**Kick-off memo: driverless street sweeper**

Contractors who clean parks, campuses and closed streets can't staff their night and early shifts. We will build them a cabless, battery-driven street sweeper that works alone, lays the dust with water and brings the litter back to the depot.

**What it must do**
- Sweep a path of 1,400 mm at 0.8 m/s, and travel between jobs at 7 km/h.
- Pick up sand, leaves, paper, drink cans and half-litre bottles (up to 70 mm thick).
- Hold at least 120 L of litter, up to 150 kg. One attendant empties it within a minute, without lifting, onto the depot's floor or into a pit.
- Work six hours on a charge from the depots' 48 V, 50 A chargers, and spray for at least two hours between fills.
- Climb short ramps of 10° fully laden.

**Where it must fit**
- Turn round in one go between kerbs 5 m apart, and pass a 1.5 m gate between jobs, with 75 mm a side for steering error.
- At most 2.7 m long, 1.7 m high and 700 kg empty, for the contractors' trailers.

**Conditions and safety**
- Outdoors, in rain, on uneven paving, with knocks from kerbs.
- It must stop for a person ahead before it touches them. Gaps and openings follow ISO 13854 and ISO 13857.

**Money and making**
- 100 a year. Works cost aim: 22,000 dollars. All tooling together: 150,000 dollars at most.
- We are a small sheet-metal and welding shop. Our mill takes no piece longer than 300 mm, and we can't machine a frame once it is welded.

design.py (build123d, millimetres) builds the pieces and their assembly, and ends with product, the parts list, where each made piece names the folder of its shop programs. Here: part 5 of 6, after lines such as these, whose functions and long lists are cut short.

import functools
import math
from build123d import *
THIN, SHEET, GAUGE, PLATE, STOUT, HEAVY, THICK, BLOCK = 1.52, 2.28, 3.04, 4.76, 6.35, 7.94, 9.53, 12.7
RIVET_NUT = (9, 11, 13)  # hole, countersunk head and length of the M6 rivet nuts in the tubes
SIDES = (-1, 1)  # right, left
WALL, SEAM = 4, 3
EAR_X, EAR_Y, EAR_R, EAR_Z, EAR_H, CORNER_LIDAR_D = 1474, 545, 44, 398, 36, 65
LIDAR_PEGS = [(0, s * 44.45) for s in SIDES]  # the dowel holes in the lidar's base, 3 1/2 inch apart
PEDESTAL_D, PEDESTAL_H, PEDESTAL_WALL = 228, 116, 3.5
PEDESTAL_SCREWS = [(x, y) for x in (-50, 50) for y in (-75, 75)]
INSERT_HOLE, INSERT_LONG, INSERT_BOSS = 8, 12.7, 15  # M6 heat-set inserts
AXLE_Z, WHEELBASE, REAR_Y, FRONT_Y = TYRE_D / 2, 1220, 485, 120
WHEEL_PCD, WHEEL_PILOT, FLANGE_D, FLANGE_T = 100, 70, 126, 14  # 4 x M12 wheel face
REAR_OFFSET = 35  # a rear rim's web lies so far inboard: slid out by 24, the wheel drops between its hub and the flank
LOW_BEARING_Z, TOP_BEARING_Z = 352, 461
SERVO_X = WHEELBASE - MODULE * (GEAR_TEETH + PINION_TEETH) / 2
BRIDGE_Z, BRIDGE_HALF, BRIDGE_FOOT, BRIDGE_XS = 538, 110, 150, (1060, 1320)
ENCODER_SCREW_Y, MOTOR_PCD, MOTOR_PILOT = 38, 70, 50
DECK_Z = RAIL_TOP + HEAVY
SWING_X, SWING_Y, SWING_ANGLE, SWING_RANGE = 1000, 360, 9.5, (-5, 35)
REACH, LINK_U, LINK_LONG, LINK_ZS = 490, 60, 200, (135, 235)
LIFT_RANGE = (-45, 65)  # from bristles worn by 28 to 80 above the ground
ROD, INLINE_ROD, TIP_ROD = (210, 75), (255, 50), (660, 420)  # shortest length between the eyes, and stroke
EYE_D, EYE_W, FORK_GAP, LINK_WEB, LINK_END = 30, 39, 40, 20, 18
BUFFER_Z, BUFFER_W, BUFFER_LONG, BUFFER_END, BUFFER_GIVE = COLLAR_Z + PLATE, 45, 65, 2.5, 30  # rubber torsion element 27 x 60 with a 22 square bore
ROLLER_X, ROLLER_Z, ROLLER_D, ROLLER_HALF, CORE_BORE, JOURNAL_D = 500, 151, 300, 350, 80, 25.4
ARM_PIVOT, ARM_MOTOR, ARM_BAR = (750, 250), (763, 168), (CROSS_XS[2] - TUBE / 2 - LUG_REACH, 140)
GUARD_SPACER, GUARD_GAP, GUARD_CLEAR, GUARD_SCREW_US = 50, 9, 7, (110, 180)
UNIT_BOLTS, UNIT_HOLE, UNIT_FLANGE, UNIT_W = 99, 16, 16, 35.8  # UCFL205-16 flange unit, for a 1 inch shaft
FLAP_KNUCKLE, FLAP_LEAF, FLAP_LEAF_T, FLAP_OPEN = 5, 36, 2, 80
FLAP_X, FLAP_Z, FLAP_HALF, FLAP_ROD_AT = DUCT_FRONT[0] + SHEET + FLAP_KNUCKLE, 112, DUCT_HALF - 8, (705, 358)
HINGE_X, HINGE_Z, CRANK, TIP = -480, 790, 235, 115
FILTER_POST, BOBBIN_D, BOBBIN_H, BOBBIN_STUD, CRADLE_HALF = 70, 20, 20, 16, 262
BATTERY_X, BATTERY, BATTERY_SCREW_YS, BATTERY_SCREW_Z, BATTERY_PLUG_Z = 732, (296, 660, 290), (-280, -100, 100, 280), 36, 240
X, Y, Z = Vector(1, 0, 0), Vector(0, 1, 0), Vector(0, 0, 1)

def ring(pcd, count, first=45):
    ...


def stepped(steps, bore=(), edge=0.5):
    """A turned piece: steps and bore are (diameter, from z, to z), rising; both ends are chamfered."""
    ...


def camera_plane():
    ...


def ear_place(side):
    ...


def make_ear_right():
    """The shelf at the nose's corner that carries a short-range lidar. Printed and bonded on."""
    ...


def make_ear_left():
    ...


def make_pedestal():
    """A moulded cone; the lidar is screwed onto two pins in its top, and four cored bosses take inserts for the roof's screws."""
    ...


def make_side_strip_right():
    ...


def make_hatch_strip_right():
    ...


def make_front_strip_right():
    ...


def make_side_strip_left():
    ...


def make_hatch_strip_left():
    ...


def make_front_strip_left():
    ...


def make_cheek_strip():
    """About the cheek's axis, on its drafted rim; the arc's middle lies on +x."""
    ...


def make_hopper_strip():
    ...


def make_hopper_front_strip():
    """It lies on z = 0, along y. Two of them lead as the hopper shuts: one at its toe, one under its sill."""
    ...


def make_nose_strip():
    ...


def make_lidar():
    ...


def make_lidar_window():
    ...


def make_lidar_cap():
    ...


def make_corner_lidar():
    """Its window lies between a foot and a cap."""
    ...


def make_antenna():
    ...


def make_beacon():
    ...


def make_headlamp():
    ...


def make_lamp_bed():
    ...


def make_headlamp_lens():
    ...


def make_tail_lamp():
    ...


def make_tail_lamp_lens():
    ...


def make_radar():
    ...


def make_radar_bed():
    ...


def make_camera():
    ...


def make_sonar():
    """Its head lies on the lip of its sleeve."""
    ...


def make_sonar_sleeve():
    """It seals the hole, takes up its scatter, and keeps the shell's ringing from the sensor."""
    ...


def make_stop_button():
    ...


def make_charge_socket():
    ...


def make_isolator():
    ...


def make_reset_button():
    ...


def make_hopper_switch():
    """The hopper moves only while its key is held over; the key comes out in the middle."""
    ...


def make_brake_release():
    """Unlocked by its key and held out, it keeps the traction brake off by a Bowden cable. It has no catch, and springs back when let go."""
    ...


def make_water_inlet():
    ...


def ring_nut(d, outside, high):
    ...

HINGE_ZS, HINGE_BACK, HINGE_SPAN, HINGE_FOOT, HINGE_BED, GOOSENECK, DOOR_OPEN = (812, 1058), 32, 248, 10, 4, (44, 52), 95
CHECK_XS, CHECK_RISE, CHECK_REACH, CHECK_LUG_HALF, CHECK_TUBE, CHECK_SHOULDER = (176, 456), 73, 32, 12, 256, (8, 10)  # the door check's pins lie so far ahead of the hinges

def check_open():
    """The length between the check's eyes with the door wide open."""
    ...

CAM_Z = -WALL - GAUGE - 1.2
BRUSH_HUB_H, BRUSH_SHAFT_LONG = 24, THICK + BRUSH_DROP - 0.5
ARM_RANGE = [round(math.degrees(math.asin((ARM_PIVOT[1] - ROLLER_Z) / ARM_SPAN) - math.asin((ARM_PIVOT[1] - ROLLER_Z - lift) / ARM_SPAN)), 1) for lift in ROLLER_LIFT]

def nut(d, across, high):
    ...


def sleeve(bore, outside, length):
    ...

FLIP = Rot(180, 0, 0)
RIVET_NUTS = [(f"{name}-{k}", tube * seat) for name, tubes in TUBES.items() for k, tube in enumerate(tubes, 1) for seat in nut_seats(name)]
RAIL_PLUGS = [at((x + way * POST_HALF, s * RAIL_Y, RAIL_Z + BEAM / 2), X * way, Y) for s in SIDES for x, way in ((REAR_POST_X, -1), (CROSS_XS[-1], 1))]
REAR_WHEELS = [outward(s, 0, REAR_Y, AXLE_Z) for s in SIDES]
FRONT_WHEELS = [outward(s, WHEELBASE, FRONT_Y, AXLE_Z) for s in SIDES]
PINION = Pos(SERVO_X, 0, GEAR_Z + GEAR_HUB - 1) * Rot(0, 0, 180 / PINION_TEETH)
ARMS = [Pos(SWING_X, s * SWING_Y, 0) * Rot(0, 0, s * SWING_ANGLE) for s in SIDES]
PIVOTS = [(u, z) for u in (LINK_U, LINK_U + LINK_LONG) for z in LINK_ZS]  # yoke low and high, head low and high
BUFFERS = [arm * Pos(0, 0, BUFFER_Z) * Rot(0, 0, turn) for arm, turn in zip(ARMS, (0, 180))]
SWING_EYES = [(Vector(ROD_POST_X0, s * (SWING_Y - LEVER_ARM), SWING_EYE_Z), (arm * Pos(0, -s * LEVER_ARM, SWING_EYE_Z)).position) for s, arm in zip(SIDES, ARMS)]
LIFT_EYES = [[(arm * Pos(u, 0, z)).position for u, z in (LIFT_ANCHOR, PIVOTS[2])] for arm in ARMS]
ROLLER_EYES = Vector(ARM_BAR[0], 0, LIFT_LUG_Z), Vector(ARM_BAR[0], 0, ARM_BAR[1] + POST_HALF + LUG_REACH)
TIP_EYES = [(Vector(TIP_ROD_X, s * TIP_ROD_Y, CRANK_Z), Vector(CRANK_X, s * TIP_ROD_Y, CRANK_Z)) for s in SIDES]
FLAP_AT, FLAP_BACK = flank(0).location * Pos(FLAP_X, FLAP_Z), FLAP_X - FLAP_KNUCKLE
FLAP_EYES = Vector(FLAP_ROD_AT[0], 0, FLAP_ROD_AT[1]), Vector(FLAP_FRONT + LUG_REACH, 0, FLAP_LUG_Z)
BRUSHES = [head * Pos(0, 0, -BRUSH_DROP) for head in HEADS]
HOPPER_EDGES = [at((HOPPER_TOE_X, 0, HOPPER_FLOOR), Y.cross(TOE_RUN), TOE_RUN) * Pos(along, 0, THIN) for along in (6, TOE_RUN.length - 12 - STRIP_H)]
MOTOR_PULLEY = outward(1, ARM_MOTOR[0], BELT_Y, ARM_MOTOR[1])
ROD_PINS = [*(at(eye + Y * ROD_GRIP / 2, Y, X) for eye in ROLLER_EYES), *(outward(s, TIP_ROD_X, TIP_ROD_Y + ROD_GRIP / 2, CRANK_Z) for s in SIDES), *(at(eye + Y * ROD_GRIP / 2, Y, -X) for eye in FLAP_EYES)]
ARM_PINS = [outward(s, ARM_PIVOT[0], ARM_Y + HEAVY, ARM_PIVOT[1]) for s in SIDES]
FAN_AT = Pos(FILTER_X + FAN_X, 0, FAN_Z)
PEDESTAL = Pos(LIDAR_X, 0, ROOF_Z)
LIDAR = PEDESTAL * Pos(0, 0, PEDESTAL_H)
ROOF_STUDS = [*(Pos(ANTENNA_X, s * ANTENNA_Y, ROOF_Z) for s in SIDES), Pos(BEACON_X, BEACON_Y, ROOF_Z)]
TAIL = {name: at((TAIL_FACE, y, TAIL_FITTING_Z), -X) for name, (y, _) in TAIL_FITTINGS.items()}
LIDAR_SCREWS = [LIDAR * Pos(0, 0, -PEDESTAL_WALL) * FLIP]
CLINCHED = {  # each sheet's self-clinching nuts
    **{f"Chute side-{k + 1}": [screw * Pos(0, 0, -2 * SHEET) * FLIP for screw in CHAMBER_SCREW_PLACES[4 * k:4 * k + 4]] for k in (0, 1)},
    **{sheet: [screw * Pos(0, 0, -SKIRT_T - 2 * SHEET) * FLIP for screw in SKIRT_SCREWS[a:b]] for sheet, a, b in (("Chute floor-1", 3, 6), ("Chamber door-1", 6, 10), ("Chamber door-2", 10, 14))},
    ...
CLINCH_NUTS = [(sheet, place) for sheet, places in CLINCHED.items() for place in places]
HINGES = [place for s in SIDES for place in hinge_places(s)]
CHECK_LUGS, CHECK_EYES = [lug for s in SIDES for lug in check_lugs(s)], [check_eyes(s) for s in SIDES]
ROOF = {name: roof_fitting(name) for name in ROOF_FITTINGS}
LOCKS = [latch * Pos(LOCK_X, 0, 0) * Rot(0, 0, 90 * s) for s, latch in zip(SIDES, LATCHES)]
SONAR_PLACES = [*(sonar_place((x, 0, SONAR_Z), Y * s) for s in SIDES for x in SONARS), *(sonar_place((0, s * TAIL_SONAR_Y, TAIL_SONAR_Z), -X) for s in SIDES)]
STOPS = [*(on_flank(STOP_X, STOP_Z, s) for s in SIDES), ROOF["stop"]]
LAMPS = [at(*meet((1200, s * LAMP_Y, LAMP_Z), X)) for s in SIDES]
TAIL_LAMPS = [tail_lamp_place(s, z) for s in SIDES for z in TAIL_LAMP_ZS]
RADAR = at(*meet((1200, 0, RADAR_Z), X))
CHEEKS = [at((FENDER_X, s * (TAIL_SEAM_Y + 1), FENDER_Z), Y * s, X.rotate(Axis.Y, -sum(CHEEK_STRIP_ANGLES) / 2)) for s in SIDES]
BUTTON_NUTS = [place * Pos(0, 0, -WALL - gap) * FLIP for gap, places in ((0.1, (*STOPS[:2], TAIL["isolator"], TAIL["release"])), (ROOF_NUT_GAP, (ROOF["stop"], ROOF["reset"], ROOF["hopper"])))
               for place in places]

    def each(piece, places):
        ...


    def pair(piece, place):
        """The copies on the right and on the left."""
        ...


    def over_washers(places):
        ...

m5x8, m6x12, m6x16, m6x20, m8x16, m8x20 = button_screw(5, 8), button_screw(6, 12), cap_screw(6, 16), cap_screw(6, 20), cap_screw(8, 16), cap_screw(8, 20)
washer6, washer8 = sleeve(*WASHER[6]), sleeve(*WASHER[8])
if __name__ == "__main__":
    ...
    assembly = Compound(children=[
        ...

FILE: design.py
        ear_place(-1) * make_ear_right(),  # Ear right-1
        ear_place(1) * make_ear_left(),  # Ear left-1
        Pos() * make_side_strip_right(),  # Contact strip right-1
        Pos() * make_side_strip_left(),  # Contact strip left-1
        Pos() * make_nose_strip(),  # Contact strip nose-1
        Pos() * make_hatch_strip_right(),  # Contact strip hatch right-1
        Pos() * make_hatch_strip_left(),  # Contact strip hatch left-1
        Pos() * make_front_strip_right(),  # Contact strip front right-1
        Pos() * make_front_strip_left(),  # Contact strip front left-1
        *each(make_cheek_strip(), CHEEKS),  # Contact strip cheek
        Pos() * make_hopper_strip(),  # Contact strip hopper-1
        *each(make_hopper_front_strip(), HOPPER_EDGES),  # Contact strip hopper front
        PEDESTAL * make_pedestal(),  # Pedestal-1
        *each(stepped([(4, -4, 4)], edge=0.4), [PEDESTAL * Pos(x, y, PEDESTAL_H) for x, y in LIDAR_PEGS]),  # Lidar pin
        *each(sleeve(6, INSERT_HOLE, INSERT_LONG), [PEDESTAL * Pos(x, y, 0) for x, y in PEDESTAL_SCREWS]),  # Pedestal insert
        *each(m6x16, [PEDESTAL * Pos(x, y, -WALL - SHEET) * FLIP for x, y in PEDESTAL_SCREWS]),  # Pedestal screw
        LIDAR * make_lidar(),  # Lidar-1
        LIDAR * make_lidar_window(),  # Lidar window-1
        LIDAR * make_lidar_cap(),  # Lidar cap-1
        *each(washer6, LIDAR_SCREWS),  # Lidar washer
        *each(m6x16, over_washers(LIDAR_SCREWS)),  # Lidar screw
        *each(make_antenna(), ROOF_STUDS[:2]),  # Antenna
        ROOF_STUDS[2] * make_beacon(),  # Beacon-1
        *each(nut(16, 24, 8), [stud * Pos(0, 0, -WALL - under) * FLIP for stud, under in zip(ROOF_STUDS, (0.05, 0.05, SHEET))]),  # Roof nut
        *pair(make_corner_lidar(), lambda s: Pos(EAR_X, s * EAR_Y, EAR_Z + EAR_H - 4)),  # Corner lidar
        *each(make_headlamp(), LAMPS),  # Headlamp
        *each(make_headlamp_lens(), LAMPS),  # Headlamp lens

        *each(make_lamp_bed(), LAMPS),  # Lamp bed
        *each(make_tail_lamp(), TAIL_LAMPS),  # Tail lamp
        *each(make_tail_lamp_lens(), TAIL_LAMPS[::2]),  # Red lens
        *each(make_tail_lamp_lens(), TAIL_LAMPS[1::2]),  # White lens
        RADAR * make_radar(),  # Depth camera-1
        RADAR * make_radar_bed(),  # Depth camera bed-1
        *each(make_camera(), [camera_plane().location, ROOF["camera"]]),  # Camera
        *each(make_sonar(), SONAR_PLACES),  # Sonar
        *each(make_sonar_sleeve(), SONAR_PLACES),  # Sonar sleeve
        *each(make_stop_button(), STOPS),  # Stop button
        TAIL["isolator"] * make_isolator(),  # Isolator-1
        ROOF["reset"] * make_reset_button(),  # Reset button-1
        ROOF["hopper"] * make_hopper_switch(),  # Hopper switch-1
        TAIL["release"] * make_brake_release(),  # Brake release-1
        *each(ring_nut(22, 29, 6), BUTTON_NUTS),  # Button nut
        TAIL["socket"] * make_charge_socket(),  # Charge socket-1
        TAIL["socket"] * Pos(0, 0, -WALL) * FLIP * ring_nut(44, 56, 8),  # Socket nut-1
        TAIL["inlet"] * make_water_inlet(),  # Water inlet-1
        TAIL["inlet"] * Pos(0, 0, -WALL) * FLIP * ring_nut(32, 42, 8),  # Inlet nut-1
    ])

    # ============================================================ the product
    def n(name, *numbers):
        return [f"{name}-{k}" for k in numbers]

    def upto(name, last, first=1):
        return n(name, *range(first, last + 1))

    def made(material, finish, *names):
        return {name: {"folder": name.lower().replace(" ", "_"), "material": material, "finish": finish} for name in names}

    def standard(name, *pieces):
        return {piece: {"bought": name} for piece in pieces}

    def bought(name, grams, finish, material="steel", **more):
        return {"bought": name, "grams": grams, "finish": finish, "material": material, **more}

    def tapped(d, pitch, places, z0, z1):
        return [{"male": False, "d": d, "pitch": pitch, "from": [x, y, z0], "to": [x, y, z1]} for x, y in places]

    def radial(r0, r1, z):
        return [{"male": False, "d": 6, "pitch": 1, "from": [r0, 0, z], "to": [r1, 0, z]}]

    def stud(d, pitch, z0, z1):
        return [{"male": True, "d": d, "pitch": pitch, "from": [0, 0, z0], "to": [0, 0, z1]}]

    STEEL, STRONG, BLACK, WHITE, RUBBER, DARK = "mild steel S235", "structural steel S355", "#1b1b1d paint", "#f2f3f4 paint", "black rubber", "#17181a plastic"
    AXLE = "differential transaxle 25:1 with 48 V 2 kW motor, encoder and spring-applied brake with hand release"
    WHEEL, TAPER, HUB_UNIT = "solid wheel 350 x 100, 4 x M12 on 100", "tapered roller bearing 30208", "sealed ball bearing 6205-2RS"
    REAR_WHEEL, BALL_UNIT = f"solid wheel 350 x 100, 4 x M12 on 100, web {REAR_OFFSET} inboard", "maintenance-free spherical plain bearing GE16, 16 x 30 x 14, stainless"
    SERVO_UNIT, ENCODER_UNIT = "servo motor 48 V 400 W with planetary gearbox 25:1, encoder and brake", "absolute encoder 58 mm, 10 mm hollow shaft, CAN"
    FEEDBACK = "with absolute position feedback, limit switches set to its range, and CAN driver"
    SMALL_ROD = f"linear actuator 24 V 1000 N, side motor, stroke {ROD[1]}, {ROD[0]} closed, IP65, self-locking to 4000 N, {FEEDBACK}"
    LIFT_ROD = f"in-line linear actuator 24 V 1500 N, 5 mm/s, stroke {INLINE_ROD[1]}, {INLINE_ROD[0]} closed, slotted eye, IP65, self-locking to 3000 N, {FEEDBACK}"
    BIG_ROD = f"linear actuator 24 V 4000 N, stroke {TIP_ROD[1]}, IP65, self-locking, with wired extend and retract inputs, synchronised running, current limit, limit switches and position on CAN"
    BUFFER, FLAP_HINGE = "rubber torsion element 27 x 60, self-centring, 16 N m at 5 degrees and 195 N m at 30", f"continuous hinge 72 x 2, {2 * FLAP_HALF} long, with three holes a leaf"
    CHECK = "telescopic door stay 12 x 6 with end stop, eyes 8"
    DISC_MOTOR, ROLLER_UNIT = "brushless motor 48 V 180 W with Hall sensors and planetary gearbox 25:1", "brushless motor 48 V 750 W with Hall sensors and planetary gearbox 3:1"
    DISC, ROLLER, FAN = "side brush 500 mm, polypropylene", "main broom 300 x 700, polypropylene", "centrifugal fan 48 V 600 W, 900 m3/h at 700 Pa, with brushless motor, flange gasket and outlet guard"
    LIDAR_UNIT, HEADLAMP, TAIL_LAMP = "16-line lidar 12 V 8 W", "LED headlamp 12 V 10 W", "LED tail lamp 12 V 2 W"
    HINGE, LATCH, EDGE = "concealed gooseneck hinge, screw-on", "flush quarter-turn cam latch with detent", "safety contact edge 38 x 12 for an 8k2 monitored loop, with a sealed plug at each end, cut to length"
    PIECES = {
        **made(STRONG, BLACK, "Rail", "Cross member", "Deck bearer", "Axle leg", "Front deck", "Swing shaft", "Swing lever", "Bumper plate", "Head plate", "Hoop", "Nozzle tab"),
        **made(STEEL, BLACK, "Axle foot", "Rod boss", "Battery tray", "Rear post", "Rod post", "Main post", "Front post", "Waist rail", "Deck rail", "Top rail", "Cross bar", "Tank bar", "Front bar",
               "Upright", "Lug", "Arm hanger", "Hinge lug", "Hatch bracket", "Roof bearer", "Steering bridge", "Bridge end", "Yoke top", "Yoke cheek", "Yoke back", "Link", "Head cheek", "Cover tab",
               "Chute side", "Chute top", "Chute floor", "Chute flange", "Chamber door", "Roller arm", "Arm bar", "Bar end", "Guard face", "Guard band", "Filter box", "Filter end", "Shaker frame", "Filter lid",
               "Edge stay", "Flap hanger", "Flap plate", "Float lug", "Hopper stop", "Idler arm", "Idler plate", "Filter shelf", "Filter cover", "Door brace", "Door stile", "Check lug"),
        **made(STEEL, "zinc steel", "End washer", "Cross clamp", "Side clamp", "Tank strap", "Electrical deck", "Panel bracket", "Bonnet stay", "Keeper", "Hinge post", "Hub spacer", "Thread guard",
               "Hatch rail", "Edge rail", "Bonnet bracket", "Swing collar", "Filter guide"),
        **made(STRONG, "zinc steel", "Roller plug"), **made("alloy steel 42CrMo4", "zinc steel", "Front axle"),
        **made("steel C45", BLACK, "Kingpin housing", "Kingpin", "Steering leg", "Wheel hub", "Swing housing", "Brush hub"), **made("steel C45", "zinc steel", "Roller pulley", "Motor pulley"),
        **made("steel C45", "blackened steel", "Steering gear", "Steering pinion"),
        **made("stainless steel 303", "stainless steel", "Link pin", "Rod pin", "Arm pin", "Crank pin", "Hinge pin", "Roller shaft"),
        **made("stainless steel 304", "stainless steel", "Hopper side", "Hopper floor", "Hopper top", "Crank plate", "Crank cheek", "Crank web"),
        **made("stainless steel 304", WHITE, "Hopper back"),
        **made("ABS", WHITE, "Side panel right", "Side panel left", "Nose", "Bonnet", "Roof", "Tail panel", "Door right", "Door left", "Hatch", "Ear right", "Ear left"),
        **made("ABS", "#f2f3f4 plastic", "Pedestal", "Motor cover"), **made("ABS", DARK, "Board hood"),
        **made("rubber", RUBBER, "Front skirt", "Rear skirt", "Side skirt", "Lead seal"), **made("foam", "black foam", "Mouth seal", "Top seal", "Lid seal", "Filter cover seal", "Filter pad", "Filter stop", "Hood seal"),
        **made("HDPE", "#e4e2d8 plastic", "Tank"), **made("FR4", "green", "Signal board"),
        **standard("ISO7380 M4x8", "Encoder screw"), **standard("ISO7380 M5x6", "Hinge screw"), **standard("ISO7380 M5x8", "Chamber screw", "Shaker screw", "Lid screw", "Fan screw", "Unit screw", "Cam screw", "Flap screw"),
        **standard("ISO7380 M5x10", "Pump screw"), **standard("ISO7380 M5x12", "Skirt screw", "Hood screw"), **standard("ISO7089 M6", "Panel washer", "Tail washer", "Lidar washer", "Roller motor washer"), **standard("ISO7089 M8", "Brush washer"),
        **standard("ISO7380 M6x12", "Bearer screw", "Strap screw", "Deck screw", "Panel screw", "Guard screw"), **standard("ISO7380 M6x16", "Tail screw"),
        **{piece: {"bought": name, "finish": "blackened steel"} for piece, name in (("Cover screw", "ISO7380 M6x12"), ("Cover washer", "ISO7089 M6"), ("Hatch screw", "ISO7380 M8x20"), ("Hatch washer", "ISO7089 M8"))},
        **standard("ISO4762 M3x8", "Board screw"), **standard("ISO4762 M6x16", "Servo screw", "Pedestal screw", "Lidar screw"), **standard("ISO4762 M6x20", "Brush motor screw", "Roller motor screw"),
        **standard("ISO4762 M8x16", "Bridge screw", "Arm screw", "Idler screw", "Battery screw"), **standard("ISO4762 M8x20", "Kingpin housing screw", "Swing housing screw"), **standard("ISO4762 M8x30", "Brush bolt"),
        **standard("ISO4017 M10x20", "End bolt"), **standard("ISO4017 M12x20", "Wheel bolt"), **standard("ISO4017 M12x25", "Axle bolt"), **standard("ISO4017 M14x45", "Flange bolt"), **standard("ISO7040 M14", "Flange nut"),
        **standard("ISO4026 M6x6", "Set screw"), **standard("ISO4035 M10", "Nozzle nut"), **standard("ISO4035 M16", "Roof nut"), **standard("ISO2338 6x14", "Bridge dowel"),
        **standard("DIN6799 12", "Pin clip"), **standard("CLINCH M5", "Clinch nut"), **standard("STANDOFF M3x12", "Standoff"), **standard("ISO4032 M5", "Filter nut"),
        "Pedestal insert": bought("knurled heat-set insert M6 x 12.7 for an 8 mm hole", 3, "brass", "brass", threads=tapped(6, 1, [(0, 0)], 0, INSERT_LONG)),
        "Stay peg": bought("screw-in locating pin 8 x 12, M6", 6, "stainless steel", threads=stud(6, 1, 0, -10)), "Sensor nut": bought("lock nut M12 x 1", 4, "chrome", "brass", threads=tapped(12, 1, [(0, 0)], 0, 4)),
        **{piece: bought(f"DIN 6336 star knob 25, M5 x {length}", grams, DARK, "PA6", threads=stud(5, 0.8, 0, -length)) for piece, length, grams in (("Filter knob", 10, 8), ("Bonnet knob", 45, 13))},
        "Filter bobbin": bought("rubber bobbin mount 20 x 20, two M5 studs", 16, RUBBER, "rubber NR", threads=[*stud(5, 0.8, 0, -8), *stud(5, 0.8, BOBBIN_H, BOBBIN_H + BOBBIN_STUD)]),
        "Swing buffer": bought(BUFFER, 250, BLACK), "Swing buffer core": bought(BUFFER, 160, "zinc steel"), "Flap hinge": bought(FLAP_HINGE, 560, "stainless steel"), "Flap hinge leaf": bought(FLAP_HINGE, 440, "stainless steel"),
        "Rivet nut": bought("knurled countersunk rivet nut M6", 3, "zinc steel", threads=tapped(6, 1, [(0, 0)], 0, -RIVET_NUT[2])),
        "Lidar pin": bought("ISO 8745 grooved pin 4 x 8", 1, "stainless steel"), "Lock washer": bought("DIN 25201 wedge-locking washer pair M10", 2, "zinc steel"),
        "Guard spacer": bought("hexagon spacer M6 x 50, male and female", 33, "zinc steel", threads=[*stud(6, 1, 0, -8), *tapped(6, 1, [(0, 0)], GUARD_SPACER, GUARD_SPACER - 12)]),
        "Filter spacer": bought("hexagon spacer M5 x 70, male and female", 46, "zinc steel", threads=[*stud(5, 0.8, 0, -6), *tapped(5, 0.8, [(0, 0)], FILTER_POST, FILTER_POST - 10)]),
        "Rail plug": bought("ribbed tube plug 63.5 x 38.1", 12, DARK, "LDPE"), "Post plug": bought("ribbed tube plug 38.1 x 38.1", 8, DARK, "LDPE"),
        "Hub bearing inner": bought(HUB_UNIT, 60, "steel"), "Hub bearing outer": bought(HUB_UNIT, 70, "steel"),
        "Shoulder screw": bought("ISO 7379 shoulder screw 16 x 40, M12, with locking patch", 110, "blackened steel", threads=stud(12, 1.75, -FORK_GAP, -FORK_GAP - 18)),
        "Check screw": bought("ISO 7379 shoulder screw 8 x 10, M6, with locking patch", 11, "blackened steel", threads=stud(6, 1, -CHECK_SHOULDER[1], -CHECK_SHOULDER[1] - 11)),
        "Door check": bought(CHECK, 90, "zinc steel"), "Door check rod": bought(CHECK, 65, "zinc steel"), "Spacer ring": bought("spacer ring 16.2 x 22 x 6", 8, "stainless steel"),
        "Hinge race": bought(BALL_UNIT, 18, "stainless steel"), "Hinge ball": bought(BALL_UNIT, 24, "stainless steel"),
        "Kingpin nut": bought("self-locking shaft nut GUK M30 x 1.5", 55, "zinc steel", threads=tapped(30, 1.5, [(0, 0)], 0, 10.9)),
        "Axle nut": bought("self-locking shaft nut GUK M20 x 1", 28, "zinc steel", threads=tapped(20, 1, [(0, 0)], 0, 9.6)),
        "Button nut": bought("panel nut M22 x 1.5", 4, DARK, "PA6", threads=tapped(22, 1.5, [(0, 0)], 0, 6)),
        "Socket nut": bought("panel nut M44 x 1.5", 10, DARK, "PA6", threads=tapped(44, 1.5, [(0, 0)], 0, 8)),
        "Inlet nut": bought("panel nut M32 x 1.5", 6, DARK, "PA6", threads=tapped(32, 1.5, [(0, 0)], 0, 8)),
        "Gear key": bought("DIN 6885 A key 10 x 8 x 28", 16, "steel"), "Pulley pin": bought("ISO 8748 coiled spring pin 8 x 40", 12, "steel"), "Drive pin": bought("ISO 8748 coiled spring pin 8 x 100", 30, "steel"),
        "Leg pin": bought("ISO 8748 coiled spring pin 8 x 60", 18, "steel"),
        "Swing bush": bought("flanged plain bush 30 x 34 x 26", 50, "bronze", "bronze"), "Link bush": bought("flanged plain bush 16 x 18 x 6", 5, "bronze", "bronze"),
        "Pivot bush": bought("flanged plain bush 16 x 18 x 9", 6, "bronze", "bronze"),
        "Taper cup": bought(TAPER, 130, "steel"), "Taper cone": bought(TAPER, 290, "steel"), "Kingpin seal": bought("shaft seal 52 x 80 x 8", 30, RUBBER, "rubber NBR"),
        "Flange unit": bought("flange bearing unit UCFL205-16", 420, BLACK, "cast iron"), "Flange insert": bought("flange bearing unit UCFL205-16", 190, "steel", threads=radial(JOURNAL_D / 2, 17, UNIT_W - 4.5)),
        "Belt": bought("cogged V-belt XPZ 862", 60, RUBBER, "rubber"),
        "Transaxle": bought(AXLE, 34000, "#3a3c3f paint"), "Half shaft": bought(AXLE, 4000, "steel", threads=tapped(12, 1.75, ring(WHEEL_PCD, 4), 0, -FLANGE_T)),
        "Tyre": bought(WHEEL, 6500, "#262626 rubber", "rubber"), "Rim": bought(WHEEL, 2600, BLACK), "Rear tyre": bought(REAR_WHEEL, 6500, "#262626 rubber", "rubber"), "Rear rim": bought(REAR_WHEEL, 2600, BLACK),
        "Steering servo": bought(SERVO_UNIT, 4300, DARK, threads=tapped(6, 1, ring(MOTOR_PCD, 4), 0, 14)), "Steering servo shaft": bought(SERVO_UNIT, 130, "steel"),
        "Steering encoder": bought(ENCODER_UNIT, 280, "aluminium", "aluminium"), "Steering encoder shaft": bought(ENCODER_UNIT, 30, "steel", threads=radial(5, 12, 6.5)),
        "Push rod": bought(SMALL_ROD, 1000, DARK, "aluminium"), "Push rod bar": bought(SMALL_ROD, 250, "stainless steel"),
        "Lift rod": bought(LIFT_ROD, 850, DARK, "aluminium"), "Lift rod bar": bought(LIFT_ROD, 220, "stainless steel"),
        "Tipping rod": bought(BIG_ROD, 4500, "aluminium", "aluminium"), "Tipping rod bar": bought(BIG_ROD, 1500, "stainless steel"),
        "Brush motor": bought(DISC_MOTOR, 3400, DARK, threads=tapped(6, 1, ring(MOTOR_PCD, 4), 0, 14)),
        "Brush motor shaft": bought(DISC_MOTOR, 160, "steel", threads=tapped(10, 1.5, [(0, 0)], -BRUSH_SHAFT_LONG, 22 - BRUSH_SHAFT_LONG)),
        "Roller motor": bought(ROLLER_UNIT, 7500, DARK, threads=tapped(6, 1, ring(MOTOR_PCD + 20, 4), 0, 14)), "Roller motor shaft": bought(ROLLER_UNIT, 150, "steel"),
        "Brush disc": bought(DISC, 1200, "#55575a plastic", "PP"), "Brush bristles": bought(DISC, 1100, "#2b2c2e plastic", "PP"),
        "Roller core": bought(ROLLER, 1800, DARK, "PP"), "Roller bristles": bought(ROLLER, 2700, "#2b2c2e plastic", "PP"),
        "Fan": bought(FAN, 6500, "aluminium", "aluminium"), "Fan wheel": bought(FAN, 800, "aluminium", "aluminium"),
        "Filter": bought("pleated panel filter 490 x 300 x 50 with lip gasket and pull strap", 1500, "#7fa6d6 plastic", "PP"), "Shaker": bought("vibration motor 12 V 30 W, IP65", 900, "aluminium", "aluminium"),
        **{piece: bought(name, grams, RUBBER, "rubber EPDM") for piece, name, grams in (
            ("Grommet", "rubber grommet 6 for a 10 mm hole", 1), ("Blind grommet", "blind rubber grommet for a 10 mm hole", 1), ("Cover grommet", "rubber grommet 9 for a 16 mm hole", 2),
            ("Cover plug", "blind rubber grommet for a 16 mm hole", 2), ("Tray grommet", "rubber grommet 15 for a 22 mm hole", 3), ("Deck grommet", "rubber grommet 54 for a 60 mm hole", 9),
            ("Slot grommet", "rubber grommet strip, cut to length", 18), ("Sonar sleeve", "decoupling sleeve for an oval range sensor", 6))},
        **{piece: bought(f"self-adhesive EPDM sealing strip 16 x 3, cut to length for the {piece.lower()}", grams, RUBBER, "rubber EPDM") for piece, grams in (
            ("Shoulder seal right", 70), ("Shoulder seal left", 70), ("Door seal right", 85), ("Door seal left", 85), ("Roof seal", 45), ("Nose seal", 80), ("Tail seal", 55))},
        "Vent membrane": bought("self-adhesive vent membrane on mesh, IP66, cut to size", 30, "black fabric", "fabric"),
        "Nozzle": bought("flat spray nozzle M10, 0.3 L/min at 2 bar, with anti-drip check valve 0.5 bar and push-in coupling 8", 45, "chrome", "brass", threads=stud(10, 1.5, 0, -14)),
        "Tank fitting": bought("spin-weld tank fitting 25 mm with strainer and push-in coupling", 15, DARK, "HDPE"), "Tank vent": bought("spin-weld tank vent and overflow 25 mm with push-in coupling", 15, DARK, "HDPE"),
        "Drain cock": bought("ball cock with 14 mm push-in stem and coupling", 40, "#2a5db0 plastic", "PP"), "Level probe": bought("capacitive level sensor 12 V 0.3 W, 260 long, CAN", 120, DARK, "PP"),
        "Pump": bought("diaphragm pump 12 V 40 W, 3 L/min, with bypass at 2 bar and push-in couplings", 1300, DARK, "PP"),
        "Battery": bought("lithium iron phosphate battery 48 V 200 Ah, IP65, with management on CAN, protection, thermistors and main fuse 150 A", 85000, "#3d4a5c paint", threads=[
            {"male": False, "d": 8, "pitch": 1.25, "from": [-BATTERY[0] / 2, y, BATTERY_SCREW_Z], "to": [20 - BATTERY[0] / 2, y, BATTERY_SCREW_Z]} for y in BATTERY_SCREW_YS]),
        "Traction controller": bought("traction controller 48 V 120 A with brake output and safety inputs, IP65, CAN", 2200, "aluminium", "aluminium"),
        "Motor driver": bought("brushless motor driver 48 V 40 A peak with brake output and two-channel safe torque off, IP65, CAN", 550, "aluminium", "aluminium"),
        "Converter 24 V": bought("DC converter 48 V to 24 V 30 A, IP67", 800, "aluminium", "aluminium"),
        "Rod relays": bought("safety relay box 24 V 30 A, two circuits of two force-guided relays each, ten fused outlets, signal and CAN loop-through, IP67", 600, DARK, "PBT-GF30"),
        "Converter 12 V": bought("DC converter 48 V to 12 V 25 A with fused lead and three fused outlets, IP67", 700, "aluminium", "aluminium"),
        "Contactor": bought("sealed contactor 48 V 200 A with precharge, mirror contact, stud boots and 12 V coil", 600, DARK, "PBT-GF30"), "Fuse box": bought("fuse box 58 V 150 A, 7 ways, with return bar and sealed lid, IP66", 450, DARK, "PBT-GF30"),
        "Computer": bought("fanless computer 12 V 60 W with powered Ethernet ports and CAN, IP65", 3500, "#2c2e31 paint", "aluminium"), "Router": bought("5G router 12 V 8 W, IP65", 450, DARK, "aluminium"),
        "Navigator": bought("dual-antenna RTK receiver with inertial unit 12 V 4 W, IP67", 300, "aluminium", "aluminium"),
        "Safety controller": bought("mobile safety controller 12 V 5 W, two channels, PL d, with 8k2 edge and OSSD inputs, IP67", 650, "#d9a514 plastic", "PBT-GF30"),
        "Knock sensor": bought("fail-safe inductive sensor M12 x 1, 12 V 0.3 W, range 4, two outputs", 35, "chrome", "brass", threads=stud(12, 1, 0, 40)),
        "Reset button": bought("push button switch 22 mm, 1 NO, IP67", 30, "#2a5db0 plastic", "PA6", threads=stud(22, 1.5, 0, -36)),
        "Brake release": bought("key-locked pull handle for a Bowden cable, spring return, with a switch of 2 NC", 140, "#d9a514 plastic", "PA6", threads=stud(22, 1.5, 0, -36)),
        "Hopper switch": bought("hold-to-run key switch 22 mm, spring return from both sides, 2 NO each way, IP67", 70, DARK, "PA6", threads=stud(22, 1.5, 0, -36)),
        "Lidar": bought(LIDAR_UNIT, 300, "aluminium", "aluminium", threads=tapped(6, 1, [(0, 0)], 0, 12)), "Lidar window": bought(LIDAR_UNIT, 450, "#0c0c10 plastic", "PC"),
        "Lidar cap": bought(LIDAR_UNIT, 100, "aluminium", "aluminium"), "Corner lidar": bought("short-range safety lidar 12 V 4 W, 270 degrees, switched protective fields to 4 m, two OSSD outputs, IP67", 250, "#16386e plastic", "PC"),
        "Antenna": bought("GNSS survey antenna 160 mm", 400, "#f2f3f4 plastic", "ASA", threads=stud(16, 2, 0, -20)), "Beacon": bought("LED beacon 12 V 5 W", 150, "#f07f13 plastic", "PC", threads=stud(16, 2, 0, -24)),
        "Headlamp": bought(HEADLAMP, 320, "#8d9094 paint", "aluminium"), "Headlamp lens": bought(HEADLAMP, 40, "#d9dde0 plastic", "PC"),
        "Tail lamp": bought(TAIL_LAMP, 120, "#f2f3f4 plastic", "ABS"), "Red lens": bought(TAIL_LAMP, 30, "#b01e1e plastic", "PC"), "White lens": bought(TAIL_LAMP, 30, "#efe6e4 plastic", "PC"),
        "Depth camera": bought("depth camera 12 V 4 W", 200, "#1d7a5c plastic", "PC"), "Camera": bought("wide-angle camera 12 V 2 W", 50, DARK, "ABS"),
        "Sonar": bought("ultrasonic range sensor 12 V 0.3 W, CAN", 30, DARK, "ABS"),
        "Stop button": bought("emergency stop switch 22 mm, twist release, 2 NC", 60, "#b3201d plastic", "PA6", threads=stud(22, 1.5, 0, -40)),
        "Isolator": bought("battery isolator switch 48 V 150 A", 150, "#b3201d plastic", "PA6", threads=stud(22, 1.5, 0, -36)),
        "Charge socket": bought("charging socket 48 V 50 A with pilot contacts and cap", 180, DARK, "PA6", threads=stud(44, 1.5, 0, -36)),
        "Water inlet": bought("bulkhead water inlet with check valve and push-in coupling", 60, "#2a5db0 plastic", "PP", threads=stud(32, 1.5, 0, -36)),
        # These are squeezed from a cartridge and cure in place
        **{piece: bought(f"bed of polyurethane structural adhesive, {size}", grams, "grey rubber", "rubber") for piece, size, grams in (
            ("Bonding pad", "34 x 36 x 5", 7), ("Hinge pad", "288 x 52 x 4", 60), ("Stile bed", "305 x 94 x 4", 100), ("Brace bed", "640 x 27 x 7.6", 150),
            ("Lamp bed", "ring 120 x 11 x 3", 13), ("Depth camera bed", "frame 100 x 90 x 4.6", 19))},
        "Hinge leaf": bought(HINGE, 60, "zinc steel"), "Hinge arm": bought(HINGE, 130, "zinc steel"), "Latch": bought(LATCH, 120, "chrome", "zinc"),
        "Latch barrel": bought(LATCH, 20, "chrome", threads=tapped(5, 0.8, [(0, 0)], CAM_Z - 2.8, CAM_Z + 7)), "Latch cam": bought("cam 39 mm for an 8 mm square", 15, "zinc steel"),
        **{f"Contact strip {name}": bought(f"{EDGE}, {name}", grams, "#2e2e2c rubber", "rubber EPDM") for name, grams in (
            ("right", 270), ("left", 270), ("nose", 700), ("hatch right", 280), ("hatch left", 280), ("front right", 160), ("front left", 160), ("cheek", 130), ("hopper", 330),
            ("hopper front", 295))},
    }

    def flat(*lists):
        return [item for items in lists for item in items]

    def xyz(point):
        return [round(v, 4) for v in Vector(point)]

    def share(name, count, k):
        """The k-th lot of so many copies."""
        return upto(name, count * k, count * (k - 1) + 1)

    HANDS, ARM_PLATES = list(zip((1, 2), SIDES, ("right", "left"))), ("Idler arm-1", "Roller arm-1")
    BODIES = {
        "frame": ["Rail-1"],
        "kingpin": ["Kingpin-1", "Steering leg-1", "Leg pin-1", "Gear key-1", "Steering gear-1", "Kingpin nut-1", "Front axle-1", "Steering encoder shaft-1", "Set screw-3", *upto("Taper cone", 2), *upto("Hub bearing inner", 4),
                    *upto("Hub spacer", 2), *upto("Axle nut", 2)],
        "steering pinion": ["Steering servo shaft-1", "Steering pinion-1", "Set screw-1"],
        "roller frame": ["Roller arm-1", "Idler arm-1", "Idler plate-1", *upto("Idler screw", 2), *upto("Pivot bush", 2), "Arm bar-1", *upto("Bar end", 2), *upto("Arm screw", 4), *upto("Float lug", 2),
                         "Rod pin-2", "Pin clip-10", *upto("Flange unit", 2),
                         *upto("Flange bolt", 4), *upto("Flange nut", 4), "Roller motor-1", *upto("Roller motor washer", 4), *upto("Roller motor screw", 4), "Belt-1", *upto("Guard spacer", 2),
                         "Guard face-1", "Guard band-1", *upto("Guard screw", 2)],
        "roller": ["Roller core-1", "Roller bristles-1", "Roller shaft-1", *upto("Roller plug", 2), *upto("Thread guard", 2), "Drive pin-1", *upto("Flange insert", 2), "Pulley pin-1", "Roller pulley-1",
                   *upto("Set screw", 7, 4)],
        "motor pulley": ["Roller motor shaft-1", "Motor pulley-1", "Set screw-2"],
        "roller rod": ["Push rod-3"], "roller rod bar": ["Push rod bar-3"], "flap rod": ["Push rod-4"], "flap rod bar": ["Push rod bar-4"],
        "flap": ["Flap plate-1", "Flap hinge leaf-1", "Front skirt-1", *upto("Skirt screw", 3), *n("Lug", 7, 8), "Rod pin-6", "Pin clip-14",
                 *(f"Clinch nut-{k}" for k, (sheet, _) in enumerate(CLINCH_NUTS, 1) if sheet == "Flap plate-1")],
        "hopper": ["Hopper floor-1", "Hopper back-1", "Hopper top-1", *upto("Hopper side", 2), *upto("Crank plate", 2), *upto("Hinge pin", 2), *upto("Hinge ball", 2), *n("Spacer ring", 5, 6),
                   *upto("Crank cheek", 2), *upto("Crank web", 2), *upto("Crank pin", 2), *n("Pin clip", 17, 18, 21, 22), "Contact strip hopper-1", *upto("Contact strip hopper front", 2)],
        "fan wheel": ["Fan wheel-1"]}
    for k, side, hand in HANDS:
        BODIES.update({f"{name} {hand}": copies for name, copies in {
            "rear wheel": [f"Half shaft-{k}", f"Rear tyre-{k}", f"Rear rim-{k}", *share("Wheel bolt", 4, k)],
            "front wheel": [f"Wheel hub-{k}", f"Tyre-{k}", f"Rim-{k}", *share("Hub bearing outer", 2, k), *share("Wheel bolt", 4, k + 2)],
            "yoke": [*(f"{name}-{k}" for name in ("Swing shaft", "Swing collar", "Swing buffer core", "End washer", "Lock washer", "End bolt", "Yoke top", "Yoke back")), *share("Yoke cheek", 2, k),
                     *share("Link pin", 2, 2 * k - 1), *share("Pin clip", 2, 2 * k - 1), f"Link pin-{k + 8}", f"Pin clip-{k + 18}", *share("Spacer ring", 2, k)],
            "swing lever": [*(f"{name}-{k}" for name in ("Swing lever", "Swing buffer", "Knock sensor")), *share("Sensor nut", 2, k), f"Set screw-{k + 7}", f"Shoulder screw-{2 * k}"],
            "lower link": [f"Link-{2 * k - 1}", *share("Link bush", 4, 2 * k - 1)], "upper link": [f"Link-{2 * k}", *share("Link bush", 4, 2 * k)],
            "head": [*(f"{name}-{k}" for name in ("Head plate", "Hoop", "Nozzle tab", "Nozzle", "Nozzle nut", "Brush motor", "Motor cover", "Cover grommet", "Cover plug")), *share("Head cheek", 2, k), *share("Cover tab", 2, k),
                     *share("Cover screw", 4, k), *share("Cover washer", 4, k), *share("Brush motor screw", 4, k), *share("Link pin", 2, 2 * k), *share("Pin clip", 2, 2 * k)],
            "brush": [*(f"{name}-{k}" for name in ("Brush motor shaft", "Brush hub", "Brush disc", "Brush bristles")), *share("Brush washer", 3, k), *share("Brush bolt", 3, k),
                      *(f"{name}-{k + 2}" for name in ("End washer", "Lock washer", "End bolt"))],
            "swing rod": [f"Push rod-{k}"], "swing rod bar": [f"Push rod bar-{k}"], "lift rod": [f"Lift rod-{k}"], "lift rod bar": [f"Lift rod bar-{k}"],
            "tipping rod": [f"Tipping rod-{k}"], "tipping rod bar": [f"Tipping rod bar-{k}"],
            "door": [f"Door {hand}-1", f"Door brace-{k}", f"Brace bed-{k}", f"Door stile-{k}", f"Stile bed-{k}", f"Latch-{k}", *share("Hinge arm", 2, k), *share("Hinge screw", 4, k + 2),
                     f"Check lug-{2 * k}", f"Check screw-{2 * k}"],
            "check rod": [f"Door check-{k}"], "check rod bar": [f"Door check rod-{k}"], "latch": [f"Latch barrel-{k}", f"Latch cam-{k}", f"Cam screw-{k}"]}.items()})

    def joined(how, copy, *others):
        return [[copy, other, how] for other in others]

    # Lamps, cameras, latches and the pedestal are bedded in sealant, which is cut to change them.
    # Every screw that has no locking nut, washer or patch, but for the star knobs, goes in with medium thread locker
    FITTED = {"Nose-1": [*upto("Bonding pad", 16, 13), "Ear right-1", "Ear left-1", *upto("Lamp bed", 2), "Depth camera bed-1", "Nose seal-1"],
              "Bonnet-1": [*upto("Bonding pad", 20, 17), "Camera-1", "Vent membrane-1"], "Tail panel-1": ["Tail seal-1"], "Roof-1": ["Camera-2", *upto("Antenna", 2), "Beacon-1", "Pedestal-1", "Roof seal-1"]}
    JOINS = [
        *flat(*(joined("weld", member, "Rail-1", "Rail-2") for member in upto("Cross member", 4))),
        *joined("weld", "Front deck-1", *n("Cross member", 3, 4), *upto("Deck bearer", 2), *upto("Rod boss", 2)), *joined("weld", "Battery tray-1", *upto("Rail", 2)),
        *joined("weld", "Steering bridge-1", *upto("Bridge end", 2)), ["Guard face-1", "Guard band-1", "weld"],
        *joined("weld", "Cross member-3", *upto("Lug", 2)), *joined("weld", "Cross bar-1", *upto("Lug", 6, 3)), *joined("weld", "Filter box-1", *n("Cross bar", 2, 3), *upto("Filter end", 2), "Filter shelf-1"),
        *joined("weld", "Filter shelf-1", *upto("Filter end", 2)), *joined("weld", "Bumper plate-1", "Cross member-4", *upto("Rail", 2)), *joined("weld", "Cross member-2", *upto("Flap hanger", 2)),
        *joined("weld", "Cross bar-3", *upto("Hopper stop", 2)), *joined("weld", "Flap plate-1", *n("Lug", 7, 8)), *joined("press", "Front deck-1", *upto("Bridge dowel", 2)),
        *joined("weld", "Arm bar-1", *upto("Float lug", 2), *upto("Bar end", 2)), *joined("weld", "Hopper floor-1", "Hopper back-1", "Hopper top-1"),
        ["Mouth seal-1", "Chute flange-1", "glue"], *joined("glue", "Filter box-1", "Top seal-1", "Lid seal-1", "Filter cover seal-1", "Filter stop-1"), ["Filter pad-1", "Filter cover-1", "glue"],
        ["Hood seal-1", "Electrical deck-1", "glue"], ["Lead seal-1", "Board hood-1", "glue"],
        ["Contact strip hopper-1", "Hopper back-1", "glue"], *joined("glue", "Hopper floor-1", *upto("Contact strip hopper front", 2)), *joined("weld", "Cross bar-2", *upto("Hinge lug", 2)),
        ["Depth camera-1", "Depth camera bed-1", "glue"], *joined("press", "Drive pin-1", "Roller plug-2", "Roller shaft-1"), *joined("press", "Pulley pin-1", "Roller pulley-1", "Roller shaft-1"),
        ["Drain cock-1", "Tank fitting-3", "press"], ["Level probe-1", "Tank fitting-4", "press"], *joined("press", "Tail panel-1", *n("Sonar sleeve", 9, 10)),
        *([f"Sonar-{k}", f"Sonar sleeve-{k}", "press"] for k in range(1, len(SONAR_PLACES) + 1)),
        *joined("press", "Kingpin housing-1", *upto("Taper cup", 2), "Kingpin seal-1"), ["Kingpin-1", "Taper cone-1", "press"],
        *joined("press", "Steering leg-1", "Kingpin-1", "Front axle-1"), *joined("press", "Leg pin-1", "Steering leg-1", "Kingpin-1"),
        *joined("weld", "Tank-1", *upto("Tank fitting", 4), "Tank vent-1"), *joined("press", "Electrical deck-1", *upto("Standoff", 6)), *joined("press", "Pedestal-1", *upto("Pedestal insert", 4), *upto("Lidar pin", 2)),
        *([f"Clinch nut-{k}", sheet, "press"] for k, (sheet, _) in enumerate(CLINCH_NUTS, 1)),
        *([f"Rivet nut-{k}", tube, "crimp"] for k, (tube, _) in enumerate(RIVET_NUTS, 1)),  # each is upset behind the wall
        *([f"Post plug-{k}", tube, "press"] for k, tube in enumerate([*upto("Rear post", 2), *upto("Main post", 2)], 1)),
        *joined("glue", "Contact strip nose-1", "Nose-1"), *flat(*(joined("glue", panel, *copies) for panel, copies in FITTED.items())),
        *([f"Bonding pad-{k}", bracket, "glue"] for k, bracket in enumerate([*upto("Panel bracket", 16), *upto("Bonnet bracket", 2), *upto("Bonnet stay", 2)], 1)),
        *([f"{tyre}-{k}", f"{wheel}-{k}", "glue"] for tyre, wheel in (("Tyre", "Rim"), ("Rear tyre", "Rear rim")) for k in (1, 2)),  # the tyres are vulcanised onto their rims
        *([f"Link bush-{k + 1}", f"Link-{k // 4 + 1}", "press"] for k in range(16)),
        *([f"Pin clip-{k}", pin, "snap"] for k, pin in enumerate([*upto("Link pin", 8), *upto("Rod pin", 6), *upto("Arm pin", 2), *upto("Crank pin", 2), *n("Link pin", 9, 10), *upto("Hinge pin", 2)], 1))]
    for k, side, hand in HANDS:
        panel = f"Side panel {hand}-1"
        FITTED[panel] = [*share("Bonding pad", 6, k), *share("Tail lamp", 2, k), f"Hinge pad-{k}", f"Keeper-{k}", f"Edge rail-{k}", f"Shoulder seal {hand}-1", f"Door seal {hand}-1",
                         f"Contact strip {hand}-1", f"Contact strip front {hand}-1", f"Contact strip cheek-{k}"]
        JOINS += [[f"{a}-{k}", f"{b}-{k}", "weld"] for a, others in {
            "Rail": ("Rear post", "Rod post", "Main post", "Front post", "Arm hanger", "Edge stay"), "Waist rail": ("Rear post", "Rod post", "Main post"), "Deck rail": ("Main post", "Front post"),
            "Top rail": ("Rear post", "Main post"), "Axle leg": ("Axle foot",), "Door stile": ("Door brace",), "Swing shaft": ("Yoke top",),
            "Hoop": ("Head plate", "Nozzle tab"), "Roller plug": ("Thread guard",), "Crank plate": ("Hopper side", "Crank web"), "Crank cheek": ("Crank web",)}.items() for b in others]
        JOINS += [*flat(*(joined("weld", f"{name}-{k}", *others) for name, others in {
            "Axle leg": ["Cross member-1"], "Deck bearer": n("Cross member", 3, 4), "Rod post": ["Cross bar-1"], "Rear post": n("Cross bar", 2, 4), "Waist rail": ["Cross bar-3", *upto("Tank bar", 2), f"Check lug-{2 * k - 1}"],
            "Front post": ["Front bar-1"], "Door brace": [f"Check lug-{2 * k}"],
            "Upright": n("Cross bar", 2, 4), "Rail": share("Hatch bracket", 4, k), "Chute side": ["Chute top-1", "Chute floor-1", "Chute flange-1", *upto("Cross member", 2)],
            "Hopper side": ["Hopper floor-1", "Hopper back-1", "Hopper top-1"], "Yoke top": share("Yoke cheek", 2, k), "Yoke back": share("Yoke cheek", 2, k), 
            "Head plate": [*share("Head cheek", 2, k), *share("Cover tab", 2, k)]}.items())), *joined("press", f"Rail-{k}", *share("Rail plug", 2, k)),
                  *joined("press", f"Wheel hub-{k}", *share("Hub bearing outer", 2, k)), *joined("press", f"Swing housing-{k}", *share("Swing bush", 2, k)),
                  [f"Hinge race-{k}", f"Hinge lug-{k}", "press"], [f"Pivot bush-{k}", ARM_PLATES[k - 1], "press"], *joined("press", panel, *share("Sonar sleeve", 4, k)),
                  *joined("glue", panel, *FITTED[panel]), *joined("glue", f"Hatch-{k}", f"Hatch rail-{k}", f"Contact strip hatch {hand}-1"), [f"Headlamp-{k}", f"Lamp bed-{k}", "glue"],
                  *joined("glue", f"Door {hand}-1", f"Latch-{k}", f"Brace bed-{k}", f"Stile bed-{k}"), [f"Door brace-{k}", f"Brace bed-{k}", "glue"], [f"Door stile-{k}", f"Stile bed-{k}", "glue"],
                  [f"Hinge post-{k}", f"Hinge pad-{k}", "glue"], [f"Corner lidar-{k}", f"Ear {hand}-1", "glue"],
                  [f"Headlamp lens-{k}", f"Headlamp-{k}", "glue"], [f"Red lens-{k}", f"Tail lamp-{2 * k - 1}", "glue"], [f"White lens-{k}", f"Tail lamp-{2 * k}", "glue"]]

    def hinge(name, on, point, axis, span=None, moves=None, **more):
        return {"name": name, "type": "hinge", "on": on, "moves": moves or name, "at": xyz(point), "axis": xyz(axis), **({"range": list(span)} if span else {}), **more}

    def loop(a, b, point, axis):
        return {"between": [a, b], "at": xyz(point), "axis": xyz(axis)}

    def drive(joint, fixed, moving, rated, peak, speed, **more):
        return {"joint": joint, "by": [fixed, moving], "rated": rated, "peak": peak, "speed": speed, **more}

    def push_rod(name, on, pushes, eyes, axis, shortest, stroke):
        """Its case swings about one eye; its bar slides, and closes the loop at the other."""
        length = (eyes[1] - eyes[0]).length
        JOINTS.append(hinge(name, on, eyes[0], axis))
        bar = name.replace("rod", "rod bar")
        JOINTS.append({"name": bar, "type": "slide", "on": name, "moves": bar, "at": xyz(eyes[1]), "axis": xyz((eyes[1] - eyes[0]) / length),
                       "range": [round(shortest - length, 1), round(shortest + stroke - length, 1)]})
        LOOPS.append(loop(bar, pushes, eyes[1], axis))

    LIFT_ANGLES = [round(math.degrees(math.asin(rise / LINK_LONG)), 1) for rise in LIFT_RANGE]
    JOINTS = [hinge("steering", "frame", (WHEELBASE, 0, LOW_BEARING_Z), Z, (-60, 60), "kingpin"), hinge("steering pinion", "frame", (SERVO_X, 0, BRIDGE_Z), Z),
              hinge("roller lift", "frame", (ARM_PIVOT[0], 0, ARM_PIVOT[1]), Y, ARM_RANGE, "roller frame"), hinge("roller", "roller frame", (ROLLER_X, 0, ROLLER_Z), -Y),
              hinge("motor pulley", "roller frame", MOTOR_PULLEY.position, -Y), hinge("hopper tip", "frame", (HINGE_X, 0, HINGE_Z), Y, (0, TIP), "hopper"), hinge("fan", "frame", FAN_AT.position, -Z, moves="fan wheel"),
              hinge("flap", "frame", FLAP_AT.position, -Y, (0, FLAP_OPEN))]
    LOOPS = []
    # A rod's rating is its force on its shortest lever. The rods have no brake but lock themselves, and one brake on the motor holds both rear wheels
    # The three lift rods' pins are drawn at the ends of their slots, where the brushes' weight holds them; the float in the slots has no joint of its own
    DRIVES = [drive("steering", "Steering servo-1", "Steering servo shaft-1", 115, 230, 30, brake=True), drive("roller lift", "Push rod-3", "Push rod bar-3", 85, 85, 6, brake=True),
              drive("roller", "Roller motor-1", "Roller motor shaft-1", 13, 26, 3000), drive("hopper tip", "Tipping rod-1", "Tipping rod bar-1", 1000, 1000, 7, brake=True),  # with the left rod, in step
              drive("fan", "Fan-1", "Fan wheel-1", 1.9, 3.8, 18000), drive("flap", "Push rod-4", "Push rod bar-4", 30, 30, 15, brake=True)]
    push_rod("roller rod", "frame", "roller frame", ROLLER_EYES, Y, *ROD)
    push_rod("flap rod", "frame", "flap", FLAP_EYES, Y, *ROD)

    for k, side, hand in HANDS:
        arm, across = ARMS[k - 1], ARMS[k - 1].y_axis.direction
        yoke_low, yoke_high, head_low, head_high = [(arm * Pos(u, 0, z)).position for u, z in PIVOTS]
        door, lock = HINGES[2 * k - 2], LOCKS[k - 1]
        JOINTS += [hinge(f"rear wheel {hand}", "frame", REAR_WHEELS[k - 1].position, Y), hinge(f"front wheel {hand}", "kingpin", FRONT_WHEELS[k - 1].position, Y),
                   hinge(f"swing {hand}", "frame", (SWING_X, side * SWING_Y, DECK_Z), Z * side, SWING_RANGE, f"yoke {hand}"),
                   # a knock from either side twists the buffer: 400 N at the brush turns it by 30 degrees, which puts at most 3900 N on the rod.
                   # Sweeping twists it by 8 degrees, give or take 1.5 (13 mm at the brush); the computer takes that off the rod's setting, by the brush motor's current
                   hinge(f"buffer {hand}", f"yoke {hand}", BUFFERS[k - 1].position, Z * side, (-BUFFER_GIVE, BUFFER_GIVE), f"swing lever {hand}", after={f"swing {hand}": 15},
                         holds_by=[f"Swing buffer-{k}", f"Swing buffer core-{k}"]),
                   # for travel the brushes are tucked in and lifted by 10 degrees, 50 over the road; higher, to change a brush, the motor cover has to stand clear of the nose
                   hinge(f"lift {hand}", f"yoke {hand}", yoke_low, -across, LIFT_ANGLES, f"lower link {hand}", after={f"swing {hand}": SWING_RANGE[1]}),
                   hinge(f"upper link {hand}", f"yoke {hand}", yoke_high, -across),
                   hinge(f"head {hand}", f"lower link {hand}", head_low, across), hinge(f"brush {hand}", f"head {hand}", BRUSHES[k - 1].position, BRUSHES[k - 1].z_axis.direction * -side),
                   hinge(f"door {hand}", "frame", door.position, -door.z_axis.direction, (0, DOOR_OPEN), after={f"latch {hand}": 90}, holds_by="hand"),
                   hinge(f"latch {hand}", f"door {hand}", lock.position, lock.z_axis.direction * -side, (0, 90), holds_by=[f"Latch barrel-{k}", f"Latch-{k}"])]
        LOOPS.append(loop(f"upper link {hand}", f"head {hand}", head_high, across))
        push_rod(f"swing rod {hand}", "frame", f"swing lever {hand}", SWING_EYES[k - 1], Z, *ROD)
        push_rod(f"lift rod {hand}", f"yoke {hand}", f"head {hand}", LIFT_EYES[k - 1], across, *INLINE_ROD)
        push_rod(f"tipping rod {hand}", "frame", "hopper", TIP_EYES[k - 1], Y, *TIP_ROD)
        push_rod(f"check rod {hand}", "frame", f"door {hand}", CHECK_EYES[k - 1], CHECK_LUGS[2 * k - 1].z_axis.direction, CHECK_TUBE + 14, check_open() - CHECK_TUBE - 14)
        DRIVES += [drive(f"rear wheel {hand}", "Transaxle-1", f"Half shaft-{k}", 73, 175, 720, brake=True), drive(f"swing {hand}", f"Push rod-{k}", f"Push rod bar-{k}", 50, 50, 10, brake=True),
                   drive(f"lift {hand}", f"Lift rod-{k}", f"Lift rod bar-{k}", 54, 54, 5, brake=True), drive(f"brush {hand}", f"Brush motor-{k}", f"Brush motor shaft-{k}", 12, 25, 720)]

    # ------------------------------------------------------------ order of assembly
    def put(copies, way=None, travel=150, *then):
        """From outside along way, or by several moves."""
        step = {"put": [copies] if isinstance(copies, str) else list(copies)}
        if then:
            step["path"] = [xyz(Vector(way).normalized() * travel), *map(xyz, then)]
        elif way is not None:
            step.update({"from": xyz(Vector(way).normalized()), "travel": travel})
        return step

    def driven(name, places, first=1, travel=35):
        """Screws, pins and bushes go in along their own axes."""
        return [put(f"{name}-{k}", place.z_axis.direction, travel) for k, place in enumerate(places, first)]

    def group(name, *steps):
        return {"group": name, "steps": list(steps)}

    def both(name, travel=150):
        return [put(f"{name}-{k}", Y * side, travel) for k, side, _ in HANDS]

    def clinched(sheet):
        """The sheet with its nuts pressed in, as a group of its name."""
        return group(sheet, put(sheet), *(put(f"Clinch nut-{k}", place.z_axis.direction, 10) for k, (owner, place) in enumerate(CLINCH_NUTS, 1) if owner == sheet))

    def clipped(pin, clip, place, travel=90):
        return [put(pin, place.z_axis.direction, travel), put(f"Pin clip-{clip}", -place.x_axis.direction, 25)]

    END_FIXING = ("End washer", "Lock washer", "End bolt")
    ORDER = [
        *map(clinched, CLINCHED), put("Rail-1"), put("Cross member-1", Y), put("Rail-2", Y),
        group("chute", put("@Chute side-1"), put("@Chute top-1", Y), put("@Chute floor-1", Y), put("@Chute side-2", Y), put("Chute flange-1", -X)), put("@chute", Z, 800),
        put(upto("Cross member", 4, 2), Z, 500), put(upto("Deck bearer", 2), Z, 500), put(upto("Axle leg", 2), -Z, 300), put(upto("Axle foot", 2), -Z, 300), put([*upto("Arm hanger", 2), *upto("Lug", 2)], -Z, 400),
        put(upto("Flap hanger", 2), Z, 500), put("Bumper plate-1", X, 300), put(["Front deck-1", "Battery tray-1"], Z, 500),
        put(upto("Rod boss", 2), Z, 500), put([f"{name} post-{k}" for name in ("Rear", "Rod", "Main", "Front") for k in (1, 2)], Z, 800),
        group("rod bar", put("Cross bar-1"), put(upto("Lug", 6, 3), -X)), put("@rod bar", Z, 800), put([*upto("Waist rail", 2), *upto("Deck rail", 2)], Z, 600), put(["Front bar-1", "Cross bar-2"], Z, 600),
        group("stop bar", put("Cross bar-3"), put(upto("Hopper stop", 2), -Z)), put("@stop bar", Z, 600),
        put([*upto("Tank bar", 2), *upto("Upright", 2)], Z, 600), group("filter box", put("@Filter box-1"), put("Filter shelf-1", Z), *both("Filter end")), put("@filter box", Z, 600),
        put(upto("Top rail", 2), Z), put("Cross bar-4", Z), put(upto("Hinge lug", 2), -X), *(put([*share("Hatch bracket", 4, k), f"Edge stay-{k}", f"Check lug-{2 * k - 1}"], Y * side, 300) for k, side, _ in HANDS),
        *driven("Rivet nut", [place for _, place in RIVET_NUTS], 1, 20), *driven("Rail plug", RAIL_PLUGS), put(upto("Post plug", 4), Z), put([*upto("Deck grommet", 2), "Tray grommet-1"], Z, 30),
        put("Mouth seal-1", -X, 500), put("Top seal-1", -Z, 200, -X * 700), put("Lid seal-1", Z, 30), put("Filter cover seal-1", -X), put("Filter stop-1", -X, 500),
        put(upto("Bridge dowel", 2), Z, 500), *(put([f"Hinge race-{k}", f"Hinge ball-{k}"], Y * side, 200) for k, side, _ in HANDS),

        put(["Transaxle-1", *upto("Half shaft", 2)], -Z, 400), put(upto("Axle bolt", 4), -Z, 200),
        group("kingpin", put("Steering leg-1"), put("Kingpin-1", Z, 100), put("Leg pin-1", X, 100), put("Front axle-1", Y, 250)),
        group("kingpin housing", put("Kingpin housing-1"), put("Taper cup-1", -Z), put("Taper cup-2", Z), put("Taper cone-1", -Z), put("Kingpin seal-1", -Z),
              put("@kingpin", -Z, 300), put("Taper cone-2", Z)),
        put("@kingpin housing", -Z, 600), put(upto("Kingpin housing screw", 6), Z), put("Gear key-1", X, 250), put("Steering gear-1", Z, 200), put("Kingpin nut-1", Z, 200),
        group("bridge", put("Steering bridge-1"), put("Bridge end-1", -X), put("Bridge end-2", X), put(["Steering servo-1", "Steering servo shaft-1"], Z), put(upto("Servo screw", 4), -Z),
              put("Steering pinion-1", -Z), put("Set screw-1", PINION.x_axis.direction, 60, -Z * 100)),
        put("@bridge", Z, 110, -X * 160, Z * 700), put(upto("Bridge screw", 4), Z, 200), put(["Steering encoder-1", "Steering encoder shaft-1"], Z), put(upto("Encoder screw", 2), Z), put("Set screw-3", X, 250)]
    for k, side, hand in HANDS:
        inner, outer = ([f"Hub bearing {ring_name}-{j}" for ring_name in ("inner", "outer")] for j in (2 * k - 1, 2 * k))
        ORDER += [group(f"hub {hand}", put(f"Wheel hub-{k}"), put(inner, -Y * side), put(f"Hub spacer-{k}", Y * side), put(outer, Y * side)), put(f"@hub {hand}", Y * side, 600), put(f"Axle nut-{k}", Y * side, 600),
                  put([f"Rear rim-{k}", f"Rear tyre-{k}"], Y * side, 24, -Z * 400), put(share("Wheel bolt", 4, k), Y * side, 600),
                  put([f"Rim-{k}", f"Tyre-{k}"], Y * side, 600), put(share("Wheel bolt", 4, k + 2), Y * side, 600)]

    def plug_group(k, side):
        return group(f"plug {k}", put(f"Roller plug-{k}"), put(f"Thread guard-{k}", Y * side))

    def door_group(k, side):
        return group(f"chamber door {k}", put(f"@Chamber door-{k}"), put(f"Side skirt-{k}", Y * side), put(f"Side clamp-{k}", Y * side), put(upto("Skirt screw", 4 * k + 6, 4 * k + 3), Y * side))

    def bearing_unit(k, side):
        return [put([f"Flange unit-{k}", f"Flange insert-{k}"], -Y * side), put(share("Flange bolt", 2, k), Y * side), put(share("Flange nut", 2, k), -Y * side)]

    ORDER += [group("flap", put("@Flap plate-1"), put(n("Lug", 7, 8), X), put("Front skirt-1", -X), put(["Flap hinge-1", "Flap hinge leaf-1"], -X), put(upto("Skirt screw", 3), -X)),
              put("@flap", X, 20, -Z * 300), put(upto("Flap screw", 3), X, 100), put(["Push rod-4", "Push rod bar-4"], X, 70, -Z * 500), *clipped("Rod pin-5", 13, ROD_PINS[4]), *clipped("Rod pin-6", 14, ROD_PINS[5]),
              put(["Push rod-3", "Push rod bar-3"], -Z, 500), put("Rod pin-1", Y, 110, -Z * 400), put("Pin clip-9", -X, 25), put("Rear skirt-1", -Z), put("Cross clamp-1", -Z), put(upto("Skirt screw", 6, 4), -X, 20),
              plug_group(2, 1), group("roller shaft", put("Roller shaft-1"), put("@plug 2", Y, 200), put("Drive pin-1", X), put("Set screw-7", X)), put("@roller shaft", -Z, 400),
              door_group(2, 1), put("@chamber door 2", Y, 140, -Z * 350), put(share("Chamber screw", 4, 2), Y, 100),
              group("roller arm", put("Roller arm-1"), put("Pivot bush-2", -Y), *bearing_unit(2, 1), put(["Roller motor-1", "Roller motor shaft-1"], -Y), put(upto("Roller motor washer", 4), Y), put(upto("Roller motor screw", 4), Y)),
              put("@roller arm", Y, 90, -Z * 350), *clipped("Arm pin-2", 16, ARM_PINS[1], 40), put("Set screw-5", -Z, 300),
              group("idler arm", put("Idler arm-1"), put("Pivot bush-1", Y)), put("@idler arm", -Z, 350), *clipped("Arm pin-1", 15, ARM_PINS[0], 40)]
    # The roller goes in as it is changed: through the right hatch, with the robot on its wheels
    ROLLER_IN = [put(["Roller core-1", "Roller bristles-1"], -Y, 1000), plug_group(1, -1), put("@plug 1", -Y, 400), put("Set screw-6", X, 40, -Y * 400),
                 door_group(1, -1), put("@chamber door 1", -Y, 125, X * 41, -Y * 250), put(share("Chamber screw", 4, 1), -Y, 100),
                 group("idler plate", put("Idler plate-1"), *bearing_unit(1, -1)), put("@idler plate", -Y, 300), put(upto("Idler screw", 2), -Y, 300), put("Set screw-4", -Z, 100)]
    ORDER += [group("arm bar", put("Arm bar-1"), *both("Bar end"), put(upto("Float lug", 2), Z)), put("@arm bar", -Z, 300), *(put(share("Arm screw", 2, k), Y * side) for k, side, _ in HANDS),
              put("Rod pin-2", Y, 75, X * 80), put("Pin clip-10", -X, 25), put("Roller pulley-1", Y), put("Pulley pin-1", -Z),
              put("Motor pulley-1", Y, 50, -Z * 250), put("Set screw-2", X, 40, Y * 60, -Z * 250),
              {"put": ["Belt-1"], "in_place": "wound"},  # it is laid on with the motor slid back
              put(upto("Guard spacer", 2), Y, 30), group("guard", put("Guard face-1"), put("Guard band-1", -Y)), put("@guard", Y, 45, -Z * 300), put(upto("Guard screw", 2), Y, 40)]
